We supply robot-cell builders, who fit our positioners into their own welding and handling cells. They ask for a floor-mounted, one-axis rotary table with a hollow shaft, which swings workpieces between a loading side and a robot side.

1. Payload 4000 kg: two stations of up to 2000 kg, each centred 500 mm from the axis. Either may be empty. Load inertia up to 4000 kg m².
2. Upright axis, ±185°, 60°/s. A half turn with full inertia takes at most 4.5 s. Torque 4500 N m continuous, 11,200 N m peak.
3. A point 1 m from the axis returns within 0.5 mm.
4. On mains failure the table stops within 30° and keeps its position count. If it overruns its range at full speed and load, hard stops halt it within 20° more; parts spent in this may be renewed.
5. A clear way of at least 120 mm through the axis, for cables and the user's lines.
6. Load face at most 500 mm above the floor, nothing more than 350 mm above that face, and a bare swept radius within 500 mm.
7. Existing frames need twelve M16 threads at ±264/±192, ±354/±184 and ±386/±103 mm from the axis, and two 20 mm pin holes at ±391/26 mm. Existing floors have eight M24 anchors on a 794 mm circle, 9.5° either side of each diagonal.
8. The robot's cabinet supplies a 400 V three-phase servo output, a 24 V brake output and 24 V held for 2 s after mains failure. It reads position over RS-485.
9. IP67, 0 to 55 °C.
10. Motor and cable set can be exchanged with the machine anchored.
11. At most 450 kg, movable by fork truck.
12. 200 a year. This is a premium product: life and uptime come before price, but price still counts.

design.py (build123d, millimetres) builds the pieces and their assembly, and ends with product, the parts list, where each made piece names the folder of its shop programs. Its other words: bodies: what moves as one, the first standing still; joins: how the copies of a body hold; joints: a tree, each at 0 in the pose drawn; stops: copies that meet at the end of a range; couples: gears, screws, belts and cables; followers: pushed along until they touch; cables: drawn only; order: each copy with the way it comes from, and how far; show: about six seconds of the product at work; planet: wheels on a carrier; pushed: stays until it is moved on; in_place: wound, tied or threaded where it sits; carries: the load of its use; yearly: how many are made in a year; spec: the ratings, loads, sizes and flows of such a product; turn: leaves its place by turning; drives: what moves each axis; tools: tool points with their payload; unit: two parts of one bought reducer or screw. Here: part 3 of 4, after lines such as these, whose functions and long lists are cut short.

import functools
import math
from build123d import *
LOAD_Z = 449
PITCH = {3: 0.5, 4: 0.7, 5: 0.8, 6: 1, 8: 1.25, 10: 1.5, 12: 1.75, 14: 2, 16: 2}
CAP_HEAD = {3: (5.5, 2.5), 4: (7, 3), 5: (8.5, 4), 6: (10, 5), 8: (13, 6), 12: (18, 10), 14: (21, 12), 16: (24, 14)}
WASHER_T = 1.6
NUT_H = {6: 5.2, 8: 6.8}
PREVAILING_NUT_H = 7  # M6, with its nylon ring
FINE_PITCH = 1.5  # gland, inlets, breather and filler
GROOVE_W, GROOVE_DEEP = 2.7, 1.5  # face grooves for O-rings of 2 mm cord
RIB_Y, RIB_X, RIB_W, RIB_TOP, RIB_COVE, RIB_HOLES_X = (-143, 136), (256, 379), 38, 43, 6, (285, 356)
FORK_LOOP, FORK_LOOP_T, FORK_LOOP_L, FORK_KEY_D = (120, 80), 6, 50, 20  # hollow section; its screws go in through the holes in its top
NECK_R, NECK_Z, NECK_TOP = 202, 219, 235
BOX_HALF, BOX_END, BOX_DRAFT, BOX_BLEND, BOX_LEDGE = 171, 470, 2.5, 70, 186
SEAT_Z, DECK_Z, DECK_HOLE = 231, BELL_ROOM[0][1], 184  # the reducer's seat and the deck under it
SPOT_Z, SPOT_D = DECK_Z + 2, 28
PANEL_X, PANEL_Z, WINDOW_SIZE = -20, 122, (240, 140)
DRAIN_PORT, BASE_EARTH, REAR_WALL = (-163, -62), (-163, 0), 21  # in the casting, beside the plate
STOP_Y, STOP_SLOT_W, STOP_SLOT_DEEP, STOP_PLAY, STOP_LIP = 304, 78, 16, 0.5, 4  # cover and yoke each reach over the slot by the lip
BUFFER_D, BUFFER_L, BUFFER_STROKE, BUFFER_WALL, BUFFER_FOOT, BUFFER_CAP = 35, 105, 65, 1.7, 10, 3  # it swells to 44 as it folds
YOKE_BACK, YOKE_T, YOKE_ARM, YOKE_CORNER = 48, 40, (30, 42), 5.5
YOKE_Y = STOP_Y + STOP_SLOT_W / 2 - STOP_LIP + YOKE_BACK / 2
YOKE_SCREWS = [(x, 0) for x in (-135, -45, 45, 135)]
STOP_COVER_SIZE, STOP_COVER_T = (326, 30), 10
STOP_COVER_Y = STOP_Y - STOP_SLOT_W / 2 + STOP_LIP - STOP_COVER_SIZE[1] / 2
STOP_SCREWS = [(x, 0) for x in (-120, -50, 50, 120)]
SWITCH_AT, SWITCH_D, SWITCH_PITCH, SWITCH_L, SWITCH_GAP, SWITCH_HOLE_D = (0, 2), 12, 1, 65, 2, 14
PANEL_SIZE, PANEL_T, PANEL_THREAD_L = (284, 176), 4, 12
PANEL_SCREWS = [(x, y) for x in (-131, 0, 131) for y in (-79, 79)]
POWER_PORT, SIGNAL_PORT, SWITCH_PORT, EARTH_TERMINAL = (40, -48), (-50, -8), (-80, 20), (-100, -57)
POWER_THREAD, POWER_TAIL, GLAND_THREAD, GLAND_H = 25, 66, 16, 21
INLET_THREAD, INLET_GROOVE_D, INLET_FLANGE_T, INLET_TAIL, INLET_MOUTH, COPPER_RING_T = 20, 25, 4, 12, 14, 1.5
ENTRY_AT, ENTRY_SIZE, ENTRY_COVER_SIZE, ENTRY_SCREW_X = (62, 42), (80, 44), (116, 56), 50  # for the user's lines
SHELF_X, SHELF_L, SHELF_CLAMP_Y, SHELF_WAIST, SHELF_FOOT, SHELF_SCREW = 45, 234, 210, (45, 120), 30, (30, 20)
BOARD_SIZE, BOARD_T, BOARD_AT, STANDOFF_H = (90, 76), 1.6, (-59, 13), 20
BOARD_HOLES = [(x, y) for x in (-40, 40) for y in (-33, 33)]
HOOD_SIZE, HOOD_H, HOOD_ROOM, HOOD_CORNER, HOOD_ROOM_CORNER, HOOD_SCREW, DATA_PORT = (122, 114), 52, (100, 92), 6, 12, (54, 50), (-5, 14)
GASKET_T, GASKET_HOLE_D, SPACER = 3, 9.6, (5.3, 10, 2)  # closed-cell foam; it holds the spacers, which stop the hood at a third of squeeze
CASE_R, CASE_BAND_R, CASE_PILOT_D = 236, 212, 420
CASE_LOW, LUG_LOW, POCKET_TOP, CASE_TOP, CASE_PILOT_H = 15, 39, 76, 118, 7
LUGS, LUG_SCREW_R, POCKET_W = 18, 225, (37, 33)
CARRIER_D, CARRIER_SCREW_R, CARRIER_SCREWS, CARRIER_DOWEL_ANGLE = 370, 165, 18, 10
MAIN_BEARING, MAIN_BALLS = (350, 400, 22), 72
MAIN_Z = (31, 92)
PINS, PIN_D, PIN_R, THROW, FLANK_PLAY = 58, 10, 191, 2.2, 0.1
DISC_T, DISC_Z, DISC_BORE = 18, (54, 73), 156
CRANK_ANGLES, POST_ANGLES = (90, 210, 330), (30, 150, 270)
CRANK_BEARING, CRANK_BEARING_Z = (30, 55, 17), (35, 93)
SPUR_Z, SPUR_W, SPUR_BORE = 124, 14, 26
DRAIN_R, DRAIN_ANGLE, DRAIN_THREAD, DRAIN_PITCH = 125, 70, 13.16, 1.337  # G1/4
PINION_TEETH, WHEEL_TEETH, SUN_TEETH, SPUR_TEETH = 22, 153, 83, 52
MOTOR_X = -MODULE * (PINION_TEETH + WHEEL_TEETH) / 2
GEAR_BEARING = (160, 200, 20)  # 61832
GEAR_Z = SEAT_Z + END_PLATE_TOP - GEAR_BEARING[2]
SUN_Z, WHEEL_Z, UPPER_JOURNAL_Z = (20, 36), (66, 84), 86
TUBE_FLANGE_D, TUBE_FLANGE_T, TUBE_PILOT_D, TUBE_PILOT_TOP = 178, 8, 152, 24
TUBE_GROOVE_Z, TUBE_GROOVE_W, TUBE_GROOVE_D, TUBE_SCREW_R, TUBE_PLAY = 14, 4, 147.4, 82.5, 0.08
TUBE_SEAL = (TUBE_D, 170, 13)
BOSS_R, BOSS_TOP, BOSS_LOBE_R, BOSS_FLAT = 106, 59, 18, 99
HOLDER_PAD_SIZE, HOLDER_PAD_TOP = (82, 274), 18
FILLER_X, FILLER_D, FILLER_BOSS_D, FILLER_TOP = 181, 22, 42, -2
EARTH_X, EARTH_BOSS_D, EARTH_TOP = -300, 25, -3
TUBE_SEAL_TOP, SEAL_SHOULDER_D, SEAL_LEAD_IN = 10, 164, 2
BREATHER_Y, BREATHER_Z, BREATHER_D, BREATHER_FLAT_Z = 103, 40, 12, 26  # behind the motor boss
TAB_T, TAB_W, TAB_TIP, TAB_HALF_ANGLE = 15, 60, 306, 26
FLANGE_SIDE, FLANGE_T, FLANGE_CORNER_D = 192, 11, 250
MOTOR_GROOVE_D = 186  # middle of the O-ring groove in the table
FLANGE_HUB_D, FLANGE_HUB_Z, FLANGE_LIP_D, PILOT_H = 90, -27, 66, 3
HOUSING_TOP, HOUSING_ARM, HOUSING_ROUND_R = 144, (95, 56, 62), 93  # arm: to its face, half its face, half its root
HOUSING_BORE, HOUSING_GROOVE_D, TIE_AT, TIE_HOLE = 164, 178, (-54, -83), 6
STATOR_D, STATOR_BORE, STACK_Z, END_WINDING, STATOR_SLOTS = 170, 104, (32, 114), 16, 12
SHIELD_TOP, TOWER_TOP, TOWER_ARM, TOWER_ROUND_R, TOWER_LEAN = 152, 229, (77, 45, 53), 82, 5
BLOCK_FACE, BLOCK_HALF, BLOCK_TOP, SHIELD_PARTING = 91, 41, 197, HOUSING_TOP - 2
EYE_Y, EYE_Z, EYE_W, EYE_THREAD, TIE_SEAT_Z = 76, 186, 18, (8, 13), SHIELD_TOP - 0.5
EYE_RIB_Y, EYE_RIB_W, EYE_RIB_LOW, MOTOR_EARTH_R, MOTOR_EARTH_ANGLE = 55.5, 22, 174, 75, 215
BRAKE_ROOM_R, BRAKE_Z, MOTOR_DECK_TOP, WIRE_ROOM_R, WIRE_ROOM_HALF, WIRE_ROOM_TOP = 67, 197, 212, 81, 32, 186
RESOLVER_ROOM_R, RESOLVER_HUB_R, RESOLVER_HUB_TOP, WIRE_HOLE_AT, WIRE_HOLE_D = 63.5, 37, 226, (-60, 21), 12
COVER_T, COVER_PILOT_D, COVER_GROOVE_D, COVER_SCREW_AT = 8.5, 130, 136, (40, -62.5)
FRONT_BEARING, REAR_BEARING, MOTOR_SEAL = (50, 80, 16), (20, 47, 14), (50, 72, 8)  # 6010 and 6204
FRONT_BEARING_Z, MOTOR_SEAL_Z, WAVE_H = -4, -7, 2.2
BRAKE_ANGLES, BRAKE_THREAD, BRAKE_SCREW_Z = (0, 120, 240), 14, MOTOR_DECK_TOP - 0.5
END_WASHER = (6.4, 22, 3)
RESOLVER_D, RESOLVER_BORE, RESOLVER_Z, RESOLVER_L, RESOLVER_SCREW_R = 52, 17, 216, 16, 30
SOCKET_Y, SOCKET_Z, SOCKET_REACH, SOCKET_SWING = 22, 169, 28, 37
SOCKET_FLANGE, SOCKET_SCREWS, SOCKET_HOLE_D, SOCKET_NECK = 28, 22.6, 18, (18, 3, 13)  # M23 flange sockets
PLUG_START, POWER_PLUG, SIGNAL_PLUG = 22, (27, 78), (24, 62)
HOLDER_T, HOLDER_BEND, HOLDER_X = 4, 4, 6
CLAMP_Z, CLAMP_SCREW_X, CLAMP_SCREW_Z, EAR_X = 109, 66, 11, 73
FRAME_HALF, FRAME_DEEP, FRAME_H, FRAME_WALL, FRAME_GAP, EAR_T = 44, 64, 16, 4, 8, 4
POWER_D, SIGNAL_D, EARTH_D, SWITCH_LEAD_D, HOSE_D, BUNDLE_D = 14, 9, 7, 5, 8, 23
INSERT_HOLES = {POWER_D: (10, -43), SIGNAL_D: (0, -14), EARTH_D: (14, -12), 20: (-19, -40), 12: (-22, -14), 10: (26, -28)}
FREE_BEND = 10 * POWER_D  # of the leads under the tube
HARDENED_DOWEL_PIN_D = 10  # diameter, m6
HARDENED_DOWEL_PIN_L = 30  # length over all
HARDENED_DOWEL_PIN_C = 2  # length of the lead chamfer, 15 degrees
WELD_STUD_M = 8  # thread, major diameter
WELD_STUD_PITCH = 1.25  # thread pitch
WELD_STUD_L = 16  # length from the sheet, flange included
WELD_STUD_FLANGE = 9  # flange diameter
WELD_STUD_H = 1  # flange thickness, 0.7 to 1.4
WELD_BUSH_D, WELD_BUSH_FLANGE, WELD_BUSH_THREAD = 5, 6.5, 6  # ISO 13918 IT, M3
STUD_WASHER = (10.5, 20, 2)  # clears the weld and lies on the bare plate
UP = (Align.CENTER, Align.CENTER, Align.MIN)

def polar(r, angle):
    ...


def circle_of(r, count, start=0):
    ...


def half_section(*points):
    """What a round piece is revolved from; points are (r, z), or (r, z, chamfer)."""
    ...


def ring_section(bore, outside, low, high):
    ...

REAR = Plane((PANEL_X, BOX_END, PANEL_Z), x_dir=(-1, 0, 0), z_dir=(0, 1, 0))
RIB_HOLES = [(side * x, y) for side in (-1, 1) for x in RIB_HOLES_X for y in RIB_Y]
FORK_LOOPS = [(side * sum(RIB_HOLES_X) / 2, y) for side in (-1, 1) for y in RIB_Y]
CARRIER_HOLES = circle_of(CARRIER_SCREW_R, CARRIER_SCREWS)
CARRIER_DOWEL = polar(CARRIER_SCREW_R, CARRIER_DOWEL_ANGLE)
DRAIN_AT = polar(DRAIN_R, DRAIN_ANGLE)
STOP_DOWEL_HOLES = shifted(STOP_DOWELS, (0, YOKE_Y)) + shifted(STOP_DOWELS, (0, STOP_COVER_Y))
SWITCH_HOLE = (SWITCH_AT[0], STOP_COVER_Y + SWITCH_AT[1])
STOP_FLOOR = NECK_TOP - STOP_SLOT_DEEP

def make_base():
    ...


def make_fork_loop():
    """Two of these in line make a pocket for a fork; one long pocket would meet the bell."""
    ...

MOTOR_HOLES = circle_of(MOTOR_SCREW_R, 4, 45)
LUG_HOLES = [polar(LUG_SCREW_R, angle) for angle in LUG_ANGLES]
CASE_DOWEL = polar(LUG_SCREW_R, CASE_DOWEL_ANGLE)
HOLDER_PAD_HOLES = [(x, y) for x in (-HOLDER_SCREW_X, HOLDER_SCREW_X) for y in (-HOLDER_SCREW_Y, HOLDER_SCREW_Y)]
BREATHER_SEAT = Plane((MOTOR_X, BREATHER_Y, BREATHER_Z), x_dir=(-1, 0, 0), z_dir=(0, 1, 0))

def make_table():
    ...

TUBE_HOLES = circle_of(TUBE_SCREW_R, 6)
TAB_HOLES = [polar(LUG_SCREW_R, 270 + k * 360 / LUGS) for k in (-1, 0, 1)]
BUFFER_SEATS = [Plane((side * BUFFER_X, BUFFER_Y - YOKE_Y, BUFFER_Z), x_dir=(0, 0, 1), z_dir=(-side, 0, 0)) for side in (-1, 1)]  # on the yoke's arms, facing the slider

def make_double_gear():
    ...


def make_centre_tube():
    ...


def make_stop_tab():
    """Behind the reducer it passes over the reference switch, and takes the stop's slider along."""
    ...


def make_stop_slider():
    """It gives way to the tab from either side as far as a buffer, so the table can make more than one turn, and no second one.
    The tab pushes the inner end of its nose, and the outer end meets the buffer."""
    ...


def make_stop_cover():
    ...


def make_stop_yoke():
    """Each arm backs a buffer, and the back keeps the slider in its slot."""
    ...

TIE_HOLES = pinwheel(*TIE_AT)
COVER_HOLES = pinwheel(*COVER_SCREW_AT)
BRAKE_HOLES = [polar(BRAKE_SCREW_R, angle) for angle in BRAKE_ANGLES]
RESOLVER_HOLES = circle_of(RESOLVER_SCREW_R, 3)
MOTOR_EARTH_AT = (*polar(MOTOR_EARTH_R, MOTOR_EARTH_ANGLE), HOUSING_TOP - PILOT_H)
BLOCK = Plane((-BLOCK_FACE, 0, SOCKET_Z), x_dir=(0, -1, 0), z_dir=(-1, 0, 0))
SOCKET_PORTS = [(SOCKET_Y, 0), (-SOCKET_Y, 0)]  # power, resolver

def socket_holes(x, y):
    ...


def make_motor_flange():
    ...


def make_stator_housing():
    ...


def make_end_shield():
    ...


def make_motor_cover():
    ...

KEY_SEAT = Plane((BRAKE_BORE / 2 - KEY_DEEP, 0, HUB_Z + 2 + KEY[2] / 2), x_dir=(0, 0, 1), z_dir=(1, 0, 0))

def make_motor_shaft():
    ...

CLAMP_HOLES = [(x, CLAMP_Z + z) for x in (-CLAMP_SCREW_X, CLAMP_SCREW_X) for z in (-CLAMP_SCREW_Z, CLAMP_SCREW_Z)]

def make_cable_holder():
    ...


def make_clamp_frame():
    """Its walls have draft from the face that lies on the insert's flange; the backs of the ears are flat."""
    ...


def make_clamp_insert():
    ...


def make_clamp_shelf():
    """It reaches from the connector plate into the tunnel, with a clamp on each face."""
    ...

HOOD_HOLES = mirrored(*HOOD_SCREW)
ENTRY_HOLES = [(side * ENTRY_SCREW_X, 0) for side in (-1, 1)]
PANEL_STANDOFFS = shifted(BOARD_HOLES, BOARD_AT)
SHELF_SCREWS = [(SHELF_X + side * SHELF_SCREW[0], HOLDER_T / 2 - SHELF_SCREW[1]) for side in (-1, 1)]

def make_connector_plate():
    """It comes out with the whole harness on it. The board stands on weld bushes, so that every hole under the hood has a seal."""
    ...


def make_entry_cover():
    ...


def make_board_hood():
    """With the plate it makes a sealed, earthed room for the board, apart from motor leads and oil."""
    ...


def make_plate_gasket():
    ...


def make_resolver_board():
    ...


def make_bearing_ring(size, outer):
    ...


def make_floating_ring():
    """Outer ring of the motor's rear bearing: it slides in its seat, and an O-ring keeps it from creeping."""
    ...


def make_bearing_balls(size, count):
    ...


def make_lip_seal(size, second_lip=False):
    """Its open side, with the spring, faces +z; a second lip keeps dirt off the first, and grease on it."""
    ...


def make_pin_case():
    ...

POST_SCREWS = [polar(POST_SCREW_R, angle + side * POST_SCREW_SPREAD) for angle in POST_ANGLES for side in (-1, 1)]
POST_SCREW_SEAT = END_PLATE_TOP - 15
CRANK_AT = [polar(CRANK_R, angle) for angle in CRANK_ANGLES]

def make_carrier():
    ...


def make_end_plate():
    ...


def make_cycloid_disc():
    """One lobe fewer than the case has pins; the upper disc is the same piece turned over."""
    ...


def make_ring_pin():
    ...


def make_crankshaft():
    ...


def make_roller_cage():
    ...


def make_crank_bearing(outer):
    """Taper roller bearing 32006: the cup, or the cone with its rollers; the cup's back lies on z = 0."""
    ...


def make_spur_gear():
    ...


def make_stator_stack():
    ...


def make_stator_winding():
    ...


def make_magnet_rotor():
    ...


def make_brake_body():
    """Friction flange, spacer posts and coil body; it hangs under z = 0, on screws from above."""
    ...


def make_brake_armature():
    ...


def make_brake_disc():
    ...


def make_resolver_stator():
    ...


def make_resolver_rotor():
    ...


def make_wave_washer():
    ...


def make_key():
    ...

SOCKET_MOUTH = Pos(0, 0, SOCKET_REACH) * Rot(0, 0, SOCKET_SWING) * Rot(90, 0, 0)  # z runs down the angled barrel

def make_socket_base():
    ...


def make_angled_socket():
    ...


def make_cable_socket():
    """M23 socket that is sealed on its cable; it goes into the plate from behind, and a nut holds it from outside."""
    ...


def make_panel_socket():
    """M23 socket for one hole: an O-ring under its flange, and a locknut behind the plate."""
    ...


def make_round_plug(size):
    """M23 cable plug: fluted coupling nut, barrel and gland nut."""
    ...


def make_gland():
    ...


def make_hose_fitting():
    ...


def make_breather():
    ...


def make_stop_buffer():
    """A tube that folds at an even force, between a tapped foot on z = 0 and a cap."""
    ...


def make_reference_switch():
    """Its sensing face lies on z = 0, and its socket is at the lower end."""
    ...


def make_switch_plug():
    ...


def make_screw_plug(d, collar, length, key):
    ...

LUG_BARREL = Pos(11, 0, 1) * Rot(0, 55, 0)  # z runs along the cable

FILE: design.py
def make_cable_lug():
    with BuildPart() as lug:
        with BuildSketch():
            Circle(7.5)
            Rectangle(12, 6, align=(Align.MIN, Align.CENTER))
            Circle(4.2, mode=Mode.SUBTRACT)
        extrude(amount=1)
        with Locations(LUG_BARREL):
            Cone(0.4, EARTH_D / 2 + 0.5, 8, align=UP)
            with Locations((0, 0, 8)):
                Cylinder(EARTH_D / 2 + 0.5, 12, align=UP)
    return lug.part

RING_BARREL = Pos(6, 0, 2.3) * Rot(0, 90, 0)  # z runs along the wire


def make_ring_terminal():
    with BuildPart() as terminal:
        with BuildSketch():
            Circle(4)
            Rectangle(9, 3, align=(Align.MIN, Align.CENTER))
            Circle(2.15, mode=Mode.SUBTRACT)
        extrude(amount=0.8)
        with Locations(RING_BARREL):
            Cylinder(2.2, 7, align=UP)
    return terminal.part


def make_cable_tie():
    r = BUNDLE_D / 2
    with BuildPart() as tie:
        revolve(ring_section(BUNDLE_D, BUNDLE_D + 2.6, -2.4, 2.4), Axis.Z)
        with Locations((-r - 0.5, 0, 0)):
            Box(4, 7, 7, align=(Align.MAX, Align.CENTER, Align.CENTER))
    return tie.part


# ---------------------------------------------------------------- bought: fasteners


@functools.cache
def make_cap_screw(d, length):
    head, key = CAP_HEAD[d]
    with BuildPart() as screw:
        revolve(half_section((0, -length), (d / 2, -length, min(0.6, 0.12 * d)), (d / 2, 0), (head / 2, 0), (head / 2, d, 0.09 * d), (0, d)), Axis.Z)
        with BuildSketch(Plane.XY.offset(d)):
            RegularPolygon(key / 2, 6, major_radius=False)
        extrude(amount=-0.55 * d, mode=Mode.SUBTRACT)
    return screw.part


def make_washer(bore, outside, thick=WASHER_T):
    with BuildPart() as washer:
        revolve(ring_section(bore, outside, 0, thick), Axis.Z)
    return washer.part


def make_nut(d, flats, high):
    with BuildPart() as nut:
        with BuildSketch():
            RegularPolygon(flats / 2, 6, major_radius=False)
        extrude(amount=high)
        revolve(half_section((d / 2, 0), (flats * 0.6, 0, min(flats / 10, high / 3)), (flats * 0.6, high, min(flats / 10, high / 3)), (d / 2, high)), Axis.Z, mode=Mode.INTERSECT)
    return nut.part


def make_prevailing_nut():
    with BuildPart() as nut:
        add(make_nut(6, 10, NUT_H[6]))
        revolve(half_section((3, NUT_H[6]), (4.7, NUT_H[6]), (4.7, PREVAILING_NUT_H, 0.7), (3, PREVAILING_NUT_H)), Axis.Z)
    return nut.part


def make_stud(d, length):
    with BuildPart() as stud:
        revolve(half_section((0, -length), (d / 2, -length, 0.6), (d / 2, 0), (0, 0)), Axis.Z)
    return stud.part


def make_hardened_dowel_pin_pin():
    with BuildPart() as pin:
        with Locations((0, 0, HARDENED_DOWEL_PIN_C)):
            Cylinder(HARDENED_DOWEL_PIN_D / 2, HARDENED_DOWEL_PIN_L - HARDENED_DOWEL_PIN_C, align=(Align.CENTER, Align.CENTER, Align.MIN))
        fillet(pin.edges().sort_by(Axis.Z)[-1], 0.08 * HARDENED_DOWEL_PIN_D)  # the end that is struck
        Cone(HARDENED_DOWEL_PIN_D / 2 - HARDENED_DOWEL_PIN_C * math.tan(math.radians(15)), HARDENED_DOWEL_PIN_D / 2, HARDENED_DOWEL_PIN_C, align=(Align.CENTER, Align.CENTER, Align.MIN))  # the lead
    return pin.part


def make_weld_stud_stud():
    up = (Align.CENTER, Align.CENTER, Align.MIN)
    with BuildPart() as stud:
        Cylinder(WELD_STUD_FLANGE / 2, WELD_STUD_H, align=up)
        chamfer(stud.edges().group_by(Axis.Z)[-1], 0.25 * WELD_STUD_H)
        Cylinder(WELD_STUD_M / 2 - 0.33 * WELD_STUD_PITCH, 2, align=up)  # plain neck, where the rolled thread runs out
        with Locations((0, 0, 2)):
            Cylinder(WELD_STUD_M / 2, WELD_STUD_L - 2, align=up)  # the thread, at its major diameter
        chamfer(stud.edges().group_by(Axis.Z)[-1], 0.6 * WELD_STUD_PITCH)
    return stud.part


def make_weld_bush():
    floor = STANDOFF_H - WELD_BUSH_THREAD
    with BuildPart() as bush:
        revolve(half_section((0, 0), (WELD_BUSH_FLANGE / 2, 0), (WELD_BUSH_FLANGE / 2, WELD_STUD_H), (WELD_BUSH_D / 2, WELD_STUD_H), (WELD_BUSH_D / 2, STANDOFF_H), (1.5, STANDOFF_H), (1.5, floor), (0, floor)), Axis.Z)
    return bush.part


def make_o_ring(bore, cord):
    with BuildPart() as ring:
        Torus((bore + cord) / 2, cord / 2)
    return ring.part


# ---------------------------------------------------------------- places

OVER = Rot(0, 180, 0)
REDUCER = Pos(0, 0, SEAT_Z)
TABLE = Pos(0, 0, LOAD_Z)
MOTOR = Pos(MOTOR_X, 0, LOAD_Z + BOSS_TOP)
PANEL = REAR.location
BOARD = PANEL * Pos(*BOARD_AT, PANEL_T + STANDOFF_H)
GASKET = PANEL * Pos(*BOARD_AT, PANEL_T)
HOOD = GASKET * Pos(0, 0, SPACER[2])
ENTRY = PANEL * Pos(*ENTRY_AT, PANEL_T)
GLAND = PANEL * Pos(SWITCH_PORT) * OVER
STOP = Pos(0, STOP_COVER_Y, NECK_TOP)
YOKE = Pos(0, YOKE_Y, NECK_TOP)
BUFFERS = [YOKE * seat.location for seat in BUFFER_SEATS]
STOP_PINS = [Pos(x, y, NECK_TOP - HARDENED_DOWEL_PIN_L / 2) for x, y in STOP_DOWEL_HOLES]
SWITCH = Pos(*SWITCH_HOLE, SEAT_Z + LUG_LOW - TAB_T - SWITCH_GAP)
SWITCH_PLUG = SWITCH * Pos(0, 0, -SWITCH_L)
CRANKS = [REDUCER * Pos(place) for place in CRANK_AT]
CRANK_BEARINGS = [crank * place for crank in CRANKS for place in (Pos(0, 0, CRANK_BEARING_Z[0]), Pos(0, 0, CRANK_BEARING_Z[1] + CRANK_BEARING[2]) * OVER)]
ECCENTRICS = [Pos(THROW, 0, DISC_Z[0]), Pos(-THROW, 0, DISC_Z[1])]
MAIN_BEARINGS = [REDUCER * Pos(0, 0, z) for z in MAIN_Z]
SOCKETS = [MOTOR * BLOCK.location * Pos(port) for port in SOCKET_PORTS]
PLUGS = [socket * SOCKET_MOUTH * Pos(0, 0, PLUG_START) for socket in SOCKETS]
POWER_INLET = PANEL * Pos(POWER_PORT)
PANEL_SOCKETS = [PANEL * Pos(SIGNAL_PORT) * OVER, HOOD * Pos(*DATA_PORT, HOOD_H)]  # resolver, data
LOWER_PLUG = PANEL_SOCKETS[0] * Pos(0, 0, INLET_MOUTH)
HOLDERS = [Pos(HOLDER_X, 0, LOAD_Z + HOLDER_PAD_TOP) * Rot(0, 0, turn) for turn in (0, 180)]
SHELF = Pos(PANEL_X - SHELF_X, BOX_END, PANEL_Z + HOLDER_T / 2) * OVER
CLAMPS = [*[holder * Pos(0, -HOLDER_T, CLAMP_Z) for holder in HOLDERS],  # in each pair the first holds the machine's leads, the second the user's
          *[Pos(PANEL_X - SHELF_X, BOX_END - SHELF_CLAMP_Y, PANEL_Z) * Rot(turn, 0, 0) * Pos(0, -HOLDER_T / 2, 0) for turn in (90, -90)]]
EARS = [[clamp * Pos(x, -EAR_T, z - CLAMP_Z) * Rot(90, 0, 0) for x, z in CLAMP_HOLES] for clamp in CLAMPS]
HOLDER_FEET = [TABLE * Pos(x, y, HOLDER_PAD_TOP + HOLDER_T) for x, y in HOLDER_PAD_HOLES]
STUDS = [TABLE * Pos(EARTH_X, 0, EARTH_TOP), PANEL * Pos(BASE_EARTH)]
LUG_Z = 2 * WASHER_T + NUT_H[8]
TERMINALS = [PANEL * Pos(EARTH_TERMINAL) * OVER, PANEL * Pos(*EARTH_TERMINAL, PANEL_T)]  # inside and outside
EARTH_LUGS = [STUDS[0] * Pos(0, 0, LUG_Z) * Rot(0, 0, 90), TERMINALS[0] * Pos(0, 0, STUD_WASHER[2]) * Rot(0, 0, 180), TERMINALS[1] * Pos(0, 0, STUD_WASHER[2]), STUDS[1] * Pos(0, 0, LUG_Z) * Rot(0, 0, -90)]
UNDER_EARTH_NUTS = [STUDS[0], *[lug * Pos(0, 0, 1) for lug in EARTH_LUGS], STUDS[1]]
MOTOR_EARTH = MOTOR * Pos(MOTOR_EARTH_AT) * Rot(0, 0, MOTOR_EARTH_ANGLE + 90) * OVER
DRAIN_FITTINGS = [REDUCER * Pos(DRAIN_AT) * OVER, PANEL * Pos(*DRAIN_PORT, -REAR_WALL) * OVER]
ON_WASHER = Pos(0, 0, WASHER_T)

# The bundle's way past the motor: its middle, its heading, and how far it is twisted; the ties sit on it
BUNDLE_WAY = [((-270, -127, 532), (0.55, -0.3, -0.75), 0), ((-220, -143, 508), (1, -0.1, 0), 0), ((-170, -131, 538), (0.6, 0.25, 0.8), 0), ((-124, -109, 615), (0.5, 0.2, 0.85), 0), ((-51, -68, 673), (0.9, 0.4, 0.05), -50)]
BUNDLE = [Plane(middle, x_dir=Vector(0, 1, 0).cross(Vector(heading)), z_dir=heading).location * Rot(0, 0, twist) for middle, heading, twist in BUNDLE_WAY]
IN_BUNDLE = {POWER_D: (4.9, 0), SIGNAL_D: (7.4, 180), EARTH_D: (8.4, -120)}
TIES = [BUNDLE[k] for k in (0, 2, 3, 4)]

if __name__ == "__main__":
    pin, crankshaft, cage, spur, disc = make_ring_pin(), make_crankshaft(), make_roller_cage(), make_spur_gear(), make_cycloid_disc()
    cup, cone = make_crank_bearing(True), make_crank_bearing(False)
    main_outer, main_inner, main_balls = make_bearing_ring(MAIN_BEARING, True), make_bearing_ring(MAIN_BEARING, False), make_bearing_balls(MAIN_BEARING, MAIN_BALLS)
    gear_outer, gear_inner, gear_balls = make_bearing_ring(GEAR_BEARING, True), make_bearing_ring(GEAR_BEARING, False), make_bearing_balls(GEAR_BEARING, 28)
    holder, frame, insert, tie, lug = make_cable_holder(), make_clamp_frame(), make_clamp_insert(), make_cable_tie(), make_cable_lug()
    angled_socket, panel_socket, signal_plug, motor_seal = make_angled_socket(), make_panel_socket(), make_round_plug(SIGNAL_PLUG), make_lip_seal(MOTOR_SEAL)
    washer_6, washer_8, nut_6, nut_8 = make_washer(6.4, 12), make_washer(8.4, 16), make_prevailing_nut(), make_nut(8, 13, NUT_H[8])
    dowel, weld_stud, weld_bush, housing_o_ring = make_hardened_dowel_pin_pin(), make_weld_stud_stud(), make_weld_bush(), make_o_ring(HOUSING_GROOVE_D - 2, 2)
    lower_gear_seat, upper_gear_seat = Pos(0, 0, GEAR_Z), Pos(0, 0, GEAR_Z + UPPER_JOURNAL_Z)
    front_seat, rear_seat = MOTOR * Pos(0, 0, FRONT_BEARING_Z), MOTOR * Pos(0, 0, BRAKE_Z)

    assembly = Compound(children=[
        Location() * make_base(),  # Base-1
        *[Pos(x, y, RIB_TOP) * make_fork_loop() for x, y in FORK_LOOPS],  # Fork loop
        *[Pos(x, y, RIB_TOP + FORK_LOOP_T) * make_cap_screw(12, 20) for x, y in RIB_HOLES],  # Fork screw
        TABLE * make_table(),  # Table-1
        REDUCER * Pos(0, 0, LUG_LOW - TAB_T) * make_stop_tab(),  # Stop tab-1
        Pos(0, 0, GEAR_Z) * make_double_gear(),  # Double gear-1
        REDUCER * make_centre_tube(),  # Centre tube-1
        Pos(0, STOP_Y, STOP_FLOOR) * make_stop_slider(),  # Stop slider-1
        YOKE * make_stop_yoke(),  # Stop yoke-1
        *[YOKE * Pos(x, y, YOKE_T) * make_cap_screw(16, 65) for x, y in YOKE_SCREWS],  # Yoke screw
        *[place * make_stop_buffer() for place in BUFFERS],  # Stop buffer
        *[place * Pos(0, 0, -YOKE_ARM[0]) * OVER * make_cap_screw(8, 40) for place in BUFFERS],  # Buffer screw
        STOP * make_stop_cover(),  # Stop cover-1
        *[STOP * Pos(x, y, STOP_COVER_T) * make_cap_screw(8, 25) for x, y in STOP_SCREWS],  # Stop screw
        SWITCH * make_reference_switch(),  # Reference switch-1
        STOP * Pos(*SWITCH_AT, STOP_COVER_T) * make_nut(SWITCH_D, 17, 4),  # Switch nut-1
        SWITCH_PLUG * make_switch_plug(),  # Switch plug-1

        REDUCER * make_pin_case(),  # Pin case-1
        REDUCER * make_carrier(),  # Carrier-1
        REDUCER * make_end_plate(),  # End plate-1
        *[REDUCER * Pos(x, y, MAIN_Z[0] + MAIN_BEARING[2] + 0.1) * pin for x, y in circle_of(PIN_R, PINS)],  # Ring pin
        REDUCER * ECCENTRICS[0] * disc,  # Cycloid disc-1
        REDUCER * ECCENTRICS[1] * Pos(0, 0, DISC_T) * OVER * disc,  # Cycloid disc-2
        *[crank * crankshaft for crank in CRANKS],  # Crankshaft
        *[crank * eccentric * cage for crank in CRANKS for eccentric in ECCENTRICS],  # Roller cage
        *[place * cup for place in CRANK_BEARINGS],  # Crank bearing cup
        *[place * cone for place in CRANK_BEARINGS],  # Crank bearing cone
        *[crank * Pos(0, 0, SPUR_Z) * Rot(0, 0, 180 + angle + (180 + angle * SUN_TEETH) / SPUR_TEETH) * spur for crank, angle in zip(CRANKS, CRANK_ANGLES)],  # Spur gear
        *[place * main_outer for place in MAIN_BEARINGS],  # Main bearing outer ring
        *[place * main_inner for place in MAIN_BEARINGS],  # Main bearing inner ring
        *[place * main_balls for place in MAIN_BEARINGS],  # Main bearing balls
        REDUCER * Pos(0, 0, CASE_LOW + 0.5) * make_lip_seal((CARRIER_D, MAIN_BEARING[1], 13)),  # Main seal-1
        lower_gear_seat * gear_outer,  # Lower gear bearing outer ring-1
        lower_gear_seat * gear_inner,  # Lower gear bearing inner ring-1
        lower_gear_seat * gear_balls,  # Lower gear bearing balls-1
        *[REDUCER * Pos(x, y, POST_SCREW_SEAT) * make_cap_screw(14, 40) for x, y in POST_SCREWS],  # Post screw

        upper_gear_seat * gear_outer,  # Upper gear bearing outer ring-1
        upper_gear_seat * gear_inner,  # Upper gear bearing inner ring-1
        upper_gear_seat * gear_balls,  # Upper gear bearing balls-1
        TABLE * Pos(0, 0, TUBE_SEAL_TOP) * OVER * make_lip_seal(TUBE_SEAL, second_lip=True),  # Tube seal-1
        REDUCER * Pos(0, 0, TUBE_GROOVE_Z + TUBE_GROOVE_W / 2) * make_o_ring(147, 3),  # Tube O-ring-1
        REDUCER * Pos(0, 0, CASE_TOP - 1.15) * make_o_ring(CASE_PILOT_D + 4, 3),  # Case O-ring-1
        *[REDUCER * Pos(hole) * OVER * make_cap_screw(5, 16) for hole in TUBE_HOLES],  # Tube screw
        *[Pos(x, y, SPOT_Z) * OVER * make_cap_screw(16, 50) for x, y in CARRIER_HOLES],  # Carrier screw
        *[REDUCER * Pos(x, y, LUG_LOW) * OVER * make_cap_screw(12, 100) for x, y in LUG_HOLES[2:-1]],  # Case screw
        *[REDUCER * Pos(x, y, LUG_LOW - TAB_T) * OVER * make_cap_screw(12, 120) for x, y in TAB_HOLES],  # Tab screw
        REDUCER * Pos(*CARRIER_DOWEL, 15) * OVER * dowel,  # Dowel-1
        REDUCER * Pos(*CASE_DOWEL, CASE_TOP - 15) * dowel,  # Dowel-2
        STOP_PINS[0] * dowel,  # Dowel-3
        STOP_PINS[1] * dowel,  # Dowel-4
        STOP_PINS[2] * dowel,  # Dowel-5
        STOP_PINS[3] * dowel,  # Dowel-6
        TABLE * Pos(FILLER_X, 0, FILLER_TOP) * make_washer(22.2, 27, COPPER_RING_T),  # Filler ring-1
        TABLE * Pos(FILLER_X, 0, FILLER_TOP + COPPER_RING_T) * make_screw_plug(FILLER_D, 27, 14, 10),  # Filler plug-1
        TABLE * BREATHER_SEAT.location * make_breather(),  # Breather-1
        *[place * make_hose_fitting() for place in DRAIN_FITTINGS],  # Drain fitting
        PANEL * Pos(DRAIN_PORT) * make_screw_plug(DRAIN_THREAD, 18, 12, 6),  # Drain plug-1

        MOTOR * make_motor_flange(),  # Motor flange-1
        MOTOR * make_stator_housing(),  # Stator housing-1
        MOTOR * make_end_shield(),  # End shield-1
        MOTOR * Pos(0, 0, TOWER_TOP) * make_motor_cover(),  # Motor cover-1
        MOTOR * make_motor_shaft(),  # Motor shaft-1
        MOTOR * make_stator_stack(),  # Stator stack-1
        MOTOR * make_stator_winding(),  # Stator winding-1
        MOTOR * make_magnet_rotor(),  # Magnet rotor-1
        front_seat * make_bearing_ring(FRONT_BEARING, True),  # Front bearing outer ring-1
        front_seat * make_bearing_ring(FRONT_BEARING, False),  # Front bearing inner ring-1
        front_seat * make_bearing_balls(FRONT_BEARING, 14),  # Front bearing balls-1
        rear_seat * make_floating_ring(),  # Rear bearing outer ring-1
        rear_seat * Pos(0, 0, REAR_BEARING[2] / 2) * make_o_ring(REAR_BEARING[1] - GROOVE_DEEP - 2, 2),  # Rear bearing O-ring-1
        rear_seat * make_bearing_ring(REAR_BEARING, False),  # Rear bearing inner ring-1
        rear_seat * make_bearing_balls(REAR_BEARING, 8),  # Rear bearing balls-1
        rear_seat * Pos(0, 0, REAR_BEARING[2]) * make_wave_washer(),  # Wave washer-1
        *[MOTOR * Pos(0, 0, z) * OVER * motor_seal for z in (MOTOR_SEAL_Z, FLANGE_HUB_Z + MOTOR_SEAL[2])],  # Motor seal
        rear_seat * make_brake_body(),  # Brake body-1
        rear_seat * make_brake_armature(),  # Brake armature-1
        rear_seat * make_brake_disc(),  # Brake disc-1
        MOTOR * KEY_SEAT.location * make_key(),  # Brake key-1
        *[MOTOR * Pos(x, y, BRAKE_SCREW_Z) * make_cap_screw(6, 25) for x, y in BRAKE_HOLES],  # Brake screw
        MOTOR_EARTH * make_ring_terminal(),  # Motor earth lug-1
        MOTOR_EARTH * Pos(0, 0, 0.8) * make_washer(4.3, 8, 0.8),  # Motor earth washer-1
        MOTOR_EARTH * Pos(0, 0, 1.6) * make_cap_screw(4, 10),  # Motor earth screw-1
        MOTOR * Pos(0, 0, RESOLVER_Z) * make_resolver_stator(),  # Resolver stator-1
        MOTOR * Pos(0, 0, RESOLVER_Z) * make_resolver_rotor(),  # Resolver rotor-1
        MOTOR * Pos(0, 0, RESOLVER_Z + RESOLVER_L) * make_washer(*END_WASHER),  # Resolver washer-1
        MOTOR * Pos(0, 0, RESOLVER_Z + RESOLVER_L + END_WASHER[2]) * make_cap_screw(6, 12),  # Shaft screw-1
        *[MOTOR * Pos(x, y, RESOLVER_HUB_TOP + 3) * make_cap_screw(3, 8) for x, y in RESOLVER_HOLES],  # Resolver screw
        *[MOTOR * Pos(0, 0, z) * housing_o_ring for z in (FLANGE_T + GROOVE_DEEP / 2, HOUSING_TOP - GROOVE_DEEP / 2)],  # Housing O-ring
        MOTOR * Pos(0, 0, TOWER_TOP - GROOVE_DEEP / 2) * make_o_ring(COVER_GROOVE_D - 2, 2),  # Cover O-ring-1
        MOTOR * Pos(0, 0, -GROOVE_DEEP / 2) * make_o_ring(MOTOR_GROOVE_D - 2, 2),  # Motor O-ring-1
        *[MOTOR * Pos(x, y, TIE_SEAT_Z) * make_cap_screw(5, 150) for x, y in TIE_HOLES],  # Tie screw
        *[MOTOR * Pos(x, y, TOWER_TOP + COVER_T) * make_cap_screw(4, 16) for x, y in COVER_HOLES],  # Cover screw
        *[MOTOR * Pos(x, y, FLANGE_T) * make_cap_screw(12, 30) for x, y in MOTOR_HOLES],  # Motor screw
        *[socket * make_socket_base() for socket in SOCKETS],  # Socket base
        SOCKETS[0] * angled_socket,  # Motor power socket-1
        SOCKETS[1] * angled_socket,  # Motor signal socket-1
        PLUGS[0] * make_round_plug(POWER_PLUG),  # Power plug-1
        *[place * signal_plug for place in (PLUGS[1], LOWER_PLUG)],  # Signal plug
        *[socket * Pos(x, y, 3) * make_cap_screw(3, 8) for socket in SOCKETS for x, y in socket_holes(0, 0)],  # Socket screw

        *[place * holder for place in HOLDERS],  # Cable holder
        *[clamp * side * Pos(0, 0, FRAME_GAP / 2) * frame for clamp in CLAMPS for side in (Location(), OVER)],  # Clamp frame
        *[clamp * insert for clamp in CLAMPS],  # Clamp insert
        *[place * washer_6 for place in EARS[0] + EARS[1] + EARS[2] + EARS[3]],  # Clamp washer
        *[ear * ON_WASHER * make_cap_screw(6, 30) for ear in EARS[0]],  # Upper clamp screw
        *[ear * ON_WASHER * make_cap_screw(6, 25) for ear in EARS[3]],  # Lower clamp screw
        *[place * ON_WASHER * nut_6 for place in EARS[1] + EARS[2]],  # Clamp nut
        *[foot * washer_8 for foot in HOLDER_FEET],  # Holder washer
        *[foot * ON_WASHER * make_cap_screw(8, 20) for foot in HOLDER_FEET],  # Holder screw
        *[place * tie for place in TIES],  # Cable tie
        *[stud * Pos(0, 0, 33) * make_stud(8, 45) for stud in STUDS],  # Earth stud
        *[place * lug for place in EARTH_LUGS],  # Earth lug
        *[place * washer_8 for place in (STUDS[0] * Pos(0, 0, LUG_Z - WASHER_T), *UNDER_EARTH_NUTS, STUDS[1] * Pos(0, 0, LUG_Z - WASHER_T))],  # Earth washer
        *[place * ON_WASHER * nut_8 for place in UNDER_EARTH_NUTS],  # Earth nut
        *[place * weld_stud for place in TERMINALS],  # Earth terminal
        *[place * make_washer(*STUD_WASHER) for place in TERMINALS],  # Terminal washer

        PANEL * make_connector_plate(),  # Connector plate-1
        *[PANEL * Pos(x, y, PANEL_T) * make_cap_screw(6, 14) for x, y in PANEL_SCREWS],  # Plate screw
        SHELF * make_clamp_shelf(),  # Clamp shelf-1
        *[PANEL * Pos(x, y, -HOLDER_T) * OVER * make_cap_screw(6, 10) for x, y in SHELF_SCREWS],  # Shelf screw
        ENTRY * make_entry_cover(),  # Entry cover-1
        *[ENTRY * Pos(x, y, PANEL_T) * make_cap_screw(5, 10) for x, y in ENTRY_HOLES],  # Entry screw
        POWER_INLET * make_cable_socket(),  # Power inlet-1
        POWER_INLET * Pos(0, 0, PANEL_T) * make_nut(POWER_THREAD, 30, 4),  # Power inlet nut-1
        PANEL_SOCKETS[0] * panel_socket,  # Signal inlet-1
        PANEL_SOCKETS[1] * panel_socket,  # Data inlet-1
        *[socket * Pos(0, 0, GROOVE_DEEP / 2) * make_o_ring(INLET_GROOVE_D - 2, 2) for socket in PANEL_SOCKETS],  # Inlet O-ring
        *[socket * Pos(0, 0, -PANEL_T - 3.5) * make_nut(INLET_THREAD, 24, 3.5) for socket in PANEL_SOCKETS],  # Inlet nut
        GLAND * make_gland(),  # Small gland-1
        BOARD * make_resolver_board(),  # Resolver board-1
        *[PANEL * Pos(x, y, PANEL_T) * weld_bush for x, y in PANEL_STANDOFFS],  # Standoff
        *[BOARD * Pos(x, y, BOARD_T) * make_cap_screw(3, 6) for x, y in BOARD_HOLES],  # Board screw
        GASKET * make_plate_gasket(),  # Plate gasket-1
        *[GASKET * Pos(hole) * make_washer(*SPACER) for hole in HOOD_HOLES],  # Plate spacer
        HOOD * make_board_hood(),  # Board hood-1
        *[HOOD * Pos(x, y, HOOD_H) * make_cap_screw(5, 60) for x, y in HOOD_HOLES],  # Hood screw
    ])


def copies(name, last, first=1):
    return [f"{name}-{k}" for k in range(first, last + 1)]


def made(folder, material, finish, **more):
    return {"folder": folder, "material": material, "finish": finish, **more}


def bought(name, material, finish, grams, *threads, **more):
    return {"bought": name, "material": material, "finish": finish, "grams": grams, **({"threads": list(threads)} if threads else {}), **more}


def thread(male, d, pitch, start, end):
    return {"male": male, "d": d, "pitch": pitch, "from": list(start), "to": list(end)}


def spot(place, z=0):
    return list((place * Pos(0, 0, z)).position)


def along(body, place, z=0, way=1):
    """A cable's point on the z axis of a place."""
    return [body, spot(place, z), list(Plane(place).z_dir * way)]


def harness(d):
    """A lead's way through the bundle and the upper clamp, down the tube, round one wide bend and along the tunnel, through the lower clamp."""
    upper, lower, half = CLAMPS[0] * Pos(INSERT_HOLES[d]), CLAMPS[2] * Pos(INSERT_HOLES[d]), FRAME_H + FRAME_GAP / 2
    low = lower.position
    corner = Vector(upper.position.X, upper.position.Y, low.Z)
    up, back = Vector(0, 0, 1), (low - corner).normalized()
    centre = corner + (up + back) * FREE_BEND
    bend = [["base", list(centre - (back * c + up * s) * FREE_BEND), list(back * s - up * c)] for c, s in (polar(1, angle) for angle in (0, 45, 90))]
    return [*[along("table", place * Pos(polar(*IN_BUNDLE[d]))) for place in BUNDLE], along("table", upper, half, -1), along("table", upper, -half, -1), *bend, along("base", lower, half, -1), along("base", lower, -half, -1)]


def round_board(header, side):
    """A wire's way from under the board, round the edge that faces side, and down into a header."""
    out = Vector(side)
    edge = Vector(header) + out * (abs(out.dot(Vector(BOARD_SIZE))) / 2 - out.dot(Vector(header)))
    turn = Plane(BOARD)
    way = lambda v: list(turn.from_local_coords(v) - turn.origin)
    return [["base", spot(BOARD * Pos(edge - out * 2), -7), way(out)], ["base", spot(BOARD * Pos(edge + out * 3)), way((0, 0, 1))], ["base", spot(BOARD * Pos(edge + out * 3), 12), way((0, 0, 1))],
            ["base", spot(BOARD * Pos((edge + out * 3 + Vector(header)) / 2), 17), way(-out)], along("base", BOARD * Pos(header), BOARD_T + 7, -1)]


def in_motor(*points):
    return [["table", spot(MOTOR * Pos(point)), list(way)] for point, way in points]

def to_winding(d, finish, y):
    return {"d": d, "finish": finish, "through": in_motor(((-BLOCK_FACE, y, SOCKET_Z - 2), (1, 0, 0)), ((-71, y, SOCKET_Z - 20), (0, 0, -1)), ((-69, y, STACK_Z[1] + END_WINDING), (0, 0, -1)))}


# The main bearings carry payload and all that turns, 4190 kg or 41.1 kN, and the tilt of one loaded station, 2000 kg at 0.5 m or 9.8 kN m.
# Each has 72 balls of 13.2 at 40 degrees; at 58.8 kN and 15 kN m together the worst ball takes 4.9 kN of the 10 kN that ISO 76 allows.
REDUCER_NAME = "hollow cycloidal reducer, ratio 37.34, 4900 N m, 12250 N m peak, with angular-contact main bearings for 58.8 kN of thrust and 15 kN m of tilt"
# At a ratio of 259.7, reducer, first mesh and seals pass on 80%: 23 N m give 4780 at the table, and 55 give 11400.
MOTOR_NAME = "frameless servo motor 170 x 82, 400 V, 23 N m, 55 N m peak, 2700 rpm, with a Pt1000 in reinforced insulation to EN 61800-5-1"
BRAKE_NAME = "spring-applied servo brake for holding and emergency stops, 36 N m static, 28 N m dynamic, 6 kJ a stop at 3000 rpm, 24 V 30 W, bore 25, 108 across, 57.4 long"
BUFFER_NAME = f"single-use crash absorber, folding steel tube {BUFFER_D} x {BUFFER_L}, 3000 J over a stroke of {BUFFER_STROKE}, 46 kN mean, 55 kN at most, foot tapped M8"
RESOLVER_NAME = "hollow-shaft resolver size 21, bore 17, 7 V 8 kHz, ratio 0.5"
UPPER_BEARING_NAME, FRONT_BEARING_NAME, REAR_BEARING_NAME = "ball bearing 61832 C3, 160 x 200 x 20", "ball bearing 6010 C3, sealed and greased, 50 x 80 x 16", "creep-free ball bearing 6204 C3 with O-ring, sealed and greased, 20 x 47 x 14"
ORANGE, BLACK = "#ff5a0a paint", "#18181a paint"
MOUTH_THREAD = thread(True, 23, 1, spot(SOCKET_MOUTH, PLUG_START), spot(SOCKET_MOUTH, PLUG_START + 8))
NECK_THREAD = (SOCKET_NECK[0], 1, (0, 0, SOCKET_NECK[1]), (0, 0, SOCKET_NECK[2]))
PLUG_THREAD = thread(False, 23, 1, (0, 0, 0), (0, 0, 8))
INLET_TAIL_THREAD = thread(True, INLET_THREAD, FINE_PITCH, (0, 0, 0), (0, 0, -INLET_TAIL))
INLET_MOUTH_THREAD = thread(True, 23, 1, (0, 0, INLET_MOUTH), (0, 0, INLET_MOUTH + 8))
CARRIER_THREADS = [thread(False, d, pitch, (x, y, z), (x, y, z + depth)) for holes, d, pitch, z, depth in (
    (CARRIER_HOLES, 16, PITCH[16], 0, 29), (TUBE_HOLES, 5, PITCH[5], TUBE_FLANGE_T, 12), (POST_SCREWS, 14, PITCH[14], MAIN_Z[1], -30), ([DRAIN_AT], DRAIN_THREAD, DRAIN_PITCH, 0, 12)) for x, y in holes]


def bearing(name):
    return [f"{name} {part}-1" for part in ("outer ring", "inner ring", "balls")]


def crank_parts(k):
    return [f"Crankshaft-{k}", f"Spur gear-{k}", *copies("Roller cage", 2 * k, 2 * k - 1), *copies("Crank bearing cone", 2 * k, 2 * k - 1)]


def put(names, way=(0, 0, 1), travel=60):
    return {"put": [names] if isinstance(names, str) else names, "from": list(way), "travel": travel}


CASE_PARTS = ["Pin case-1", *copies("Ring pin", PINS), *copies("Main bearing outer ring", 2), *copies("Main bearing balls", 2)]
REDUCER_PARTS = [*CASE_PARTS, "Carrier-1", "End plate-1", *copies("Main bearing inner ring", 2), *copies("Crank bearing cup", 6), *copies("Cycloid disc", 2), *bearing("Lower gear bearing"), *[part for k in (1, 2, 3) for part in crank_parts(k)]]
BELOW, FRONT, BEHIND, LEFT, UPRIGHT = (0, 0, -1), (0, -1, 0), (0, 1, 0), (-1, 0, 0), [0, 0, 1]

product = {
    "name": "Hollow-shaft turntable positioner, 4000 kg",
    "yearly": 200,
    "pieces": {
        "Base": made("base", "ductile iron", BLACK),
        "Fork loop": made("fork_loop", "structural steel S355", BLACK),
        "Table": made("table", "ductile iron", ORANGE, threads=[thread(False, 8, PITCH[8], (EARTH_X, 0, EARTH_TOP), (EARTH_X, 0, EARTH_TOP - 13))]),
        "Stop tab": made("stop_tab", "alloy steel 42CrMo4", "blackened steel"),
        "Stop slider": made("stop_slider", "alloy steel 42CrMo4", "blackened steel"),
        "Stop cover": made("stop_cover", "structural steel S355", "blackened steel"),
        "Stop yoke": made("stop_yoke", "structural steel S355", "blackened steel"),
        "Double gear": made("double_gear", "alloy steel 42CrMo4", "ground steel"),
        "Centre tube": made("centre_tube", "steel C45", "blackened steel"),
        "Motor flange": made("motor_flange", "aluminium 6061-T6", BLACK),
        "Stator housing": made("stator_housing", "aluminium 6063-T6", BLACK),
        "End shield": made("end_shield", "aluminium A356", BLACK),
        "Motor cover": made("motor_cover", "aluminium 6061-T6", BLACK),
        "Motor shaft": made("motor_shaft", "alloy steel 42CrMo4", "ground steel"),
        "Cable holder": made("cable_holder", "mild steel S235", ORANGE),
        "Clamp frame": made("clamp_frame", "PA6-GF30", "black plastic"),
        "Clamp insert": made("clamp_insert", "rubber NBR", "black rubber"),
        "Connector plate": made("connector_plate", "mild steel S235", BLACK),
        "Clamp shelf": made("clamp_shelf", "mild steel S235", BLACK),
        "Entry cover": made("entry_cover", "mild steel S235", BLACK),
        "Board hood": made("board_hood", "aluminium 6061-T6", BLACK),
        "Plate gasket": made("plate_gasket", "foam", "black rubber"),
        "Resolver board": made("resolver_board", "FR4", "green"),

        "Pin case": bought(REDUCER_NAME, "ductile iron", "bright steel", 26000),
        "Carrier": bought(REDUCER_NAME, "ductile iron", "dark grey steel", 36400, *CARRIER_THREADS),
        "End plate": bought(REDUCER_NAME, "ductile iron", "dark grey steel", 12800),
        "Ring pin": bought(REDUCER_NAME, "bearing steel", "ground steel", 24),
        "Cycloid disc": bought(REDUCER_NAME, "bearing steel", "ground steel", 7200),
        "Crankshaft": bought(REDUCER_NAME, "case-hardened steel", "ground steel", 810),
        "Roller cage": bought(REDUCER_NAME, "bearing steel", "brass", 140),
        "Crank bearing cup": bought(REDUCER_NAME, "bearing steel", "ground steel", 60),
        "Crank bearing cone": bought(REDUCER_NAME, "bearing steel", "ground steel", 115),
        "Spur gear": bought(REDUCER_NAME, "case-hardened steel", "blackened steel", 865),
        "Main bearing outer ring": bought(REDUCER_NAME, "bearing steel", "ground steel", 1650),
        "Main bearing inner ring": bought(REDUCER_NAME, "bearing steel", "ground steel", 1500),
        "Main bearing balls": bought(REDUCER_NAME, "bearing steel", "brass", 820),
        "Lower gear bearing outer ring": bought(REDUCER_NAME, "bearing steel", "ground steel", 570),
        "Lower gear bearing inner ring": bought(REDUCER_NAME, "bearing steel", "ground steel", 500),
        "Lower gear bearing balls": bought(REDUCER_NAME, "bearing steel", "brass", 200),
        "Upper gear bearing outer ring": bought(UPPER_BEARING_NAME, "bearing steel", "ground steel", 570),
        "Upper gear bearing inner ring": bought(UPPER_BEARING_NAME, "bearing steel", "ground steel", 500),
        "Upper gear bearing balls": bought(UPPER_BEARING_NAME, "bearing steel", "brass", 200),
        "Main seal": bought("rotary shaft seal 370 x 400 x 13, type A, fkm", "rubber FKM", "black rubber", 320),
        "Tube seal": bought("rotary shaft seal 145 x 170 x 13, type AS with dust lip, greased between the lips, fkm", "rubber FKM", "black rubber", 145),
        "Motor seal": bought("rotary shaft seal 50 x 72 x 8, type A, fkm", "rubber FKM", "black rubber", 37),
        "Filler plug": bought("screw plug DIN908 M22x1.5, steel, hexagon socket 10", "mild steel S235", "zinc steel", 51, thread(True, FILLER_D, FINE_PITCH, (0, 0, 0), (0, 0, -14))),
        "Filler ring": bought("flat sealing ring DIN 7603 22 x 27 x 1.5, copper, for M22", "copper, annealed", "copper", 2.5),
        "Drain fitting": bought("push-in fitting G1/4, 8 mm tube, straight, for oil", "brass", "nickel", 22, thread(True, DRAIN_THREAD, DRAIN_PITCH, (0, 0, 0), (0, 0, -7))),
        "Breather": bought("gearbox breather M12 x 1.5 with oil-repellent membrane and captive seal, IP67", "stainless steel", "bright steel", 16, thread(True, BREATHER_D, FINE_PITCH, (0, 0, 0), (0, 0, -10))),
        "Stop buffer": bought(BUFFER_NAME, "steel", "zinc steel", 222, thread(False, 8, PITCH[8], (0, 0, 0), (0, 0, BUFFER_FOOT))),
        "Drain plug": bought("screw plug G1/4 with captive seal, steel, hexagon socket 6", "mild steel S235", "zinc steel", 17, thread(True, DRAIN_THREAD, DRAIN_PITCH, (0, 0, 0), (0, 0, -12))),

        "Stator stack": bought(MOTOR_NAME, "laminated silicon steel", "steel", 6150),
        "Stator winding": bought(MOTOR_NAME, "copper, potted", "copper", 3450),
        "Magnet rotor": bought(MOTOR_NAME, "steel with neodymium magnets", "nickel", 3760),
        "Front bearing outer ring": bought(FRONT_BEARING_NAME, "bearing steel", "ground steel", 125),
        "Front bearing inner ring": bought(FRONT_BEARING_NAME, "bearing steel", "ground steel", 90),
        "Front bearing balls": bought(FRONT_BEARING_NAME, "bearing steel", "brass", 45),
        "Rear bearing outer ring": bought(REAR_BEARING_NAME, "bearing steel", "ground steel", 56),
        "Rear bearing O-ring": bought(REAR_BEARING_NAME, "rubber NBR", "black rubber", 0.5),
        "Rear bearing inner ring": bought(REAR_BEARING_NAME, "bearing steel", "ground steel", 30),
        "Rear bearing balls": bought(REAR_BEARING_NAME, "bearing steel", "brass", 20),
        "Wave washer": bought("wave spring washer for bearing 6204, 46.6 x 39.2 x 0.6, 3.4 high when free, 90 N at 2.2", "spring steel", "bright steel", 2.3, flexible=True),
        "Brake body": bought(BRAKE_NAME, "mild steel S235", "zinc steel", 1800, *[thread(False, 6, PITCH[6], (x, y, 0), (x, y, -BRAKE_THREAD)) for x, y in BRAKE_HOLES]),
        "Brake armature": bought(BRAKE_NAME, "mild steel S235", "nitrided grey steel", 425),
        "Brake disc": bought(BRAKE_NAME, "steel hub, aluminium disc with linings", "black linings", 190),
        "Brake key": bought("parallel key DIN6885 A 8 x 7 x 20, steel C45", "steel C45", "bright steel", 8),
        "Resolver stator": bought(RESOLVER_NAME, "laminated steel and copper", "steel", 160),
        "Resolver rotor": bought(RESOLVER_NAME, "laminated steel and copper", "copper", 65),
        "Resolver washer": bought("shaft-end washer 6.4 x 22 x 3, hardened", "hardened steel", "blackened steel", 8.2),
        "Tie screw": bought("motor through bolt M5 x 150, hexagon socket head, class 8.8", "bolt steel 23MnB4", "blackened steel", 25, thread(True, 5, PITCH[5], (0, 0, -128), (0, 0, -150))),

        "Socket base": bought("flange base 28 x 28 for M23 angled sockets, with gasket", "zinc", "black paint", 30, thread(True, *NECK_THREAD)),
        "Motor power socket": bought("M23 angled socket with union nut, 6 pins, 630 V, 30 A, IP67", "zinc", "black paint", 95, MOUTH_THREAD, thread(False, *NECK_THREAD)),
        "Motor signal socket": bought("M23 angled socket with union nut, 12 pins, 160 V, 7 A, IP67", "zinc", "black paint", 90, MOUTH_THREAD, thread(False, *NECK_THREAD)),
        "Power plug": bought("M23 cable plug, 6 contacts, 630 V, 30 A, IP67", "brass", "nickel", 140, PLUG_THREAD),
        "Signal plug": bought("M23 cable plug, 12 contacts, 160 V, 7 A, IP67", "brass", "nickel", 95, PLUG_THREAD),
        "Power inlet": bought("M23 cable socket with strain relief, rear fixing M25 x 1.5, 6 pins, 630 V, 30 A, IP67", "brass", "nickel", 160, thread(True, POWER_THREAD, FINE_PITCH, (0, 0, 0), (0, 0, INLET_TAIL))),
        "Power inlet nut": bought("locknut M25 x 1.5, 30 across flats, brass, with earthing teeth", "brass", "nickel", 9, thread(False, POWER_THREAD, FINE_PITCH, (0, 0, 0), (0, 0, 4))),
        "Signal inlet": bought("M23 panel socket, one-hole fixing M20 x 1.5, 12 pins, 160 V, 7 A, IP67", "brass", "nickel", 60, INLET_TAIL_THREAD, INLET_MOUTH_THREAD),
        "Data inlet": bought("M23 panel socket, one-hole fixing M20 x 1.5, 6 pins, coded for signals, 160 V, 7 A, IP67", "brass", "nickel", 60, INLET_TAIL_THREAD),
        "Inlet nut": bought("locknut M20 x 1.5, 24 across flats, brass", "brass", "nickel", 5, thread(False, INLET_THREAD, FINE_PITCH, (0, 0, 0), (0, 0, 3.5))),
        "Small gland": bought("brass cable gland M16 x 1.5, cable 4 to 8 mm, IP68", "brass", "nickel", 26, thread(True, GLAND_THREAD, FINE_PITCH, (0, 0, 0), (0, 0, -6))),
        "Reference switch": bought("inductive proximity switch M12 x 1 x 65, flush, range 4, PNP, 24 V, with M12 socket, IP67", "brass", "nickel", 30, thread(True, SWITCH_D, SWITCH_PITCH, (0, 0, 0), (0, 0, -SWITCH_L))),
        "Switch nut": bought("locknut M12 x 1, 17 across flats, brass", "brass", "nickel", 4, thread(False, SWITCH_D, SWITCH_PITCH, (0, 0, 0), (0, 0, 4))),
        "Switch plug": bought("M12 angled cable plug, moulded on, 3 contacts, IP67", "polyurethane", "black plastic", 14, thread(False, SWITCH_D, SWITCH_PITCH, (0, 0, 0), (0, 0, 8))),
        "Motor earth lug": bought("crimp ring terminal M4, 4 mm2", "copper, tinned", "tin", 1),
        "Motor earth washer": bought("serrated lock washer M4, 4.3 x 8 x 0.8 when tight", "spring steel", "zinc steel", 0.2),
        "Earth washer": bought("serrated conical lock washer M8, 8.4 x 16 x 1.6 when tight", "spring steel", "zinc steel", 1.8),
        "Earth lug": bought("angled crimp cable lug M8, 16 mm2", "copper, tinned", "tin", 7),
        "Cable tie": bought("weatherproof cable tie 4.8 x 160, black nylon", "pa66", "black plastic", 1.5),
        "Earth terminal": bought("weld stud M8 x 16, ISO 13918 PT, steel 4.8, copper plated", "mild steel S235", "copper plated steel", 5.27, thread(True, WELD_STUD_M, WELD_STUD_PITCH, (0, 0, 2), (0, 0, WELD_STUD_L))),
        "Standoff": bought("weld bush with blind thread M3, 5 x 20, ISO 13918 IT, steel 4.8, copper plated", "mild steel S235", "copper plated steel", 2.8, thread(False, 3, PITCH[3], (0, 0, STANDOFF_H), (0, 0, STANDOFF_H - WELD_BUSH_THREAD))),
        "Plate spacer": bought("spacer washer 5.3 x 10 x 2, steel, zinc plated", "mild steel S235", "zinc steel", 0.9),
        "Dowel": bought("hardened dowel pin 10 m6 x 30, steel, ISO 8734", "hardened steel, 60 HRC", "ground steel", 18.5),

        # Screws of M12 and over are class 12.9, tightened to torque: M16 to 300 N m, M12 to 125, the motor's to 35 on their aluminium flange, and the fork loops' to 35
        # Screws in and on the motor, and those of tube, stop, shelf and cable holders, are set in thread locker; gland and drain fittings in thread sealant
        **{name: {"bought": size} for name, size in {
            "Inlet O-ring": "ORING 23x2", "Tube O-ring": "ORING 147x3", "Case O-ring": "ORING 424x3", "Housing O-ring": "ORING 176x2", "Cover O-ring": "ORING 134x2", "Motor O-ring": "ORING 184x2",
            "Post screw": "ISO4762 M14x40", "Tube screw": "ISO4762 M5x16", "Carrier screw": "ISO4762 M16x50", "Brake screw": "ISO4762 M6x25", "Shaft screw": "ISO4762 M6x12",
            "Resolver screw": "ISO4762 M3x8", "Board screw": "ISO4762 M3x6"}.items()},
        **{name: {"bought": size, "finish": "blackened steel"} for name, size in {
            "Case screw": "ISO4762 M12x100", "Tab screw": "ISO4762 M12x120", "Cover screw": "ISO4762 M4x16", "Socket screw": "ISO4762 M3x8", "Stop screw": "ISO4762 M8x25",
            "Yoke screw": "ISO4762 M16x65", "Buffer screw": "ISO4762 M8x40", "Fork screw": "ISO4762 M12x20"}.items()},
        **{name: {"bought": size, "finish": "zinc steel"} for name, size in {
            "Motor screw": "ISO4762 M12x30", "Upper clamp screw": "ISO4762 M6x30", "Lower clamp screw": "ISO4762 M6x25", "Clamp washer": "ISO7089 M6", "Clamp nut": "ISO7040 M6", "Holder screw": "ISO4762 M8x20",
            "Holder washer": "ISO7089 M8", "Earth stud": "ROD M8x45", "Earth nut": "ISO4032 M8", "Terminal washer": "ISO7089 M10", "Plate screw": "ISO4762 M6x14",
            "Shelf screw": "ISO4762 M6x10", "Entry screw": "ISO4762 M5x10", "Hood screw": "ISO4762 M5x60", "Motor earth screw": "ISO4762 M4x10"}.items()},
    },
    "bodies": {
        "base": ["Base-1"],
        "table": ["Table-1", "Stop tab-1", *CASE_PARTS, "Main seal-1", "Upper gear bearing outer ring-1", "Tube seal-1", "Case O-ring-1", *copies("Case screw", LUGS - 3), *copies("Tab screw", 3), "Dowel-2", "Filler ring-1", "Filler plug-1", "Breather-1",
                  "Motor flange-1", "Stator housing-1", "End shield-1", "Motor cover-1", "Stator stack-1", "Stator winding-1", "Front bearing outer ring-1", "Front bearing balls-1", "Rear bearing outer ring-1", "Rear bearing O-ring-1", "Rear bearing balls-1",
                  "Wave washer-1", *copies("Motor seal", 2), "Motor earth lug-1", "Motor earth washer-1", "Motor earth screw-1", "Brake body-1", "Brake armature-1", *copies("Brake screw", 3), "Resolver stator-1", *copies("Resolver screw", 3), *copies("Housing O-ring", 2), "Cover O-ring-1", "Motor O-ring-1",
                  *copies("Tie screw", 4), *copies("Cover screw", 4), *copies("Motor screw", 4), *copies("Socket base", 2), "Motor power socket-1", "Motor signal socket-1", "Power plug-1", "Signal plug-1", *copies("Socket screw", 8),
                  *copies("Cable holder", 2), *copies("Clamp frame", 4), *copies("Clamp insert", 2), *copies("Clamp washer", 8), *copies("Upper clamp screw", 4), *copies("Clamp nut", 4), *copies("Holder washer", 4), *copies("Holder screw", 4),
                  *copies("Cable tie", 4), "Earth stud-1", "Earth lug-1", *copies("Earth washer", 3), *copies("Earth nut", 2)],
        **{f"crank {k}": crank_parts(k) for k in (1, 2, 3)},
        "stop slider": ["Stop slider-1"],
        "lower disc": ["Cycloid disc-1"],
        "upper disc": ["Cycloid disc-2"],
        "double gear": ["Double gear-1", "Lower gear bearing inner ring-1", "Upper gear bearing inner ring-1", "Upper gear bearing balls-1"],
        "rotor": ["Motor shaft-1", "Magnet rotor-1", "Front bearing inner ring-1", "Rear bearing inner ring-1", "Brake disc-1", "Brake key-1", "Resolver rotor-1", "Resolver washer-1", "Shaft screw-1"],
    },
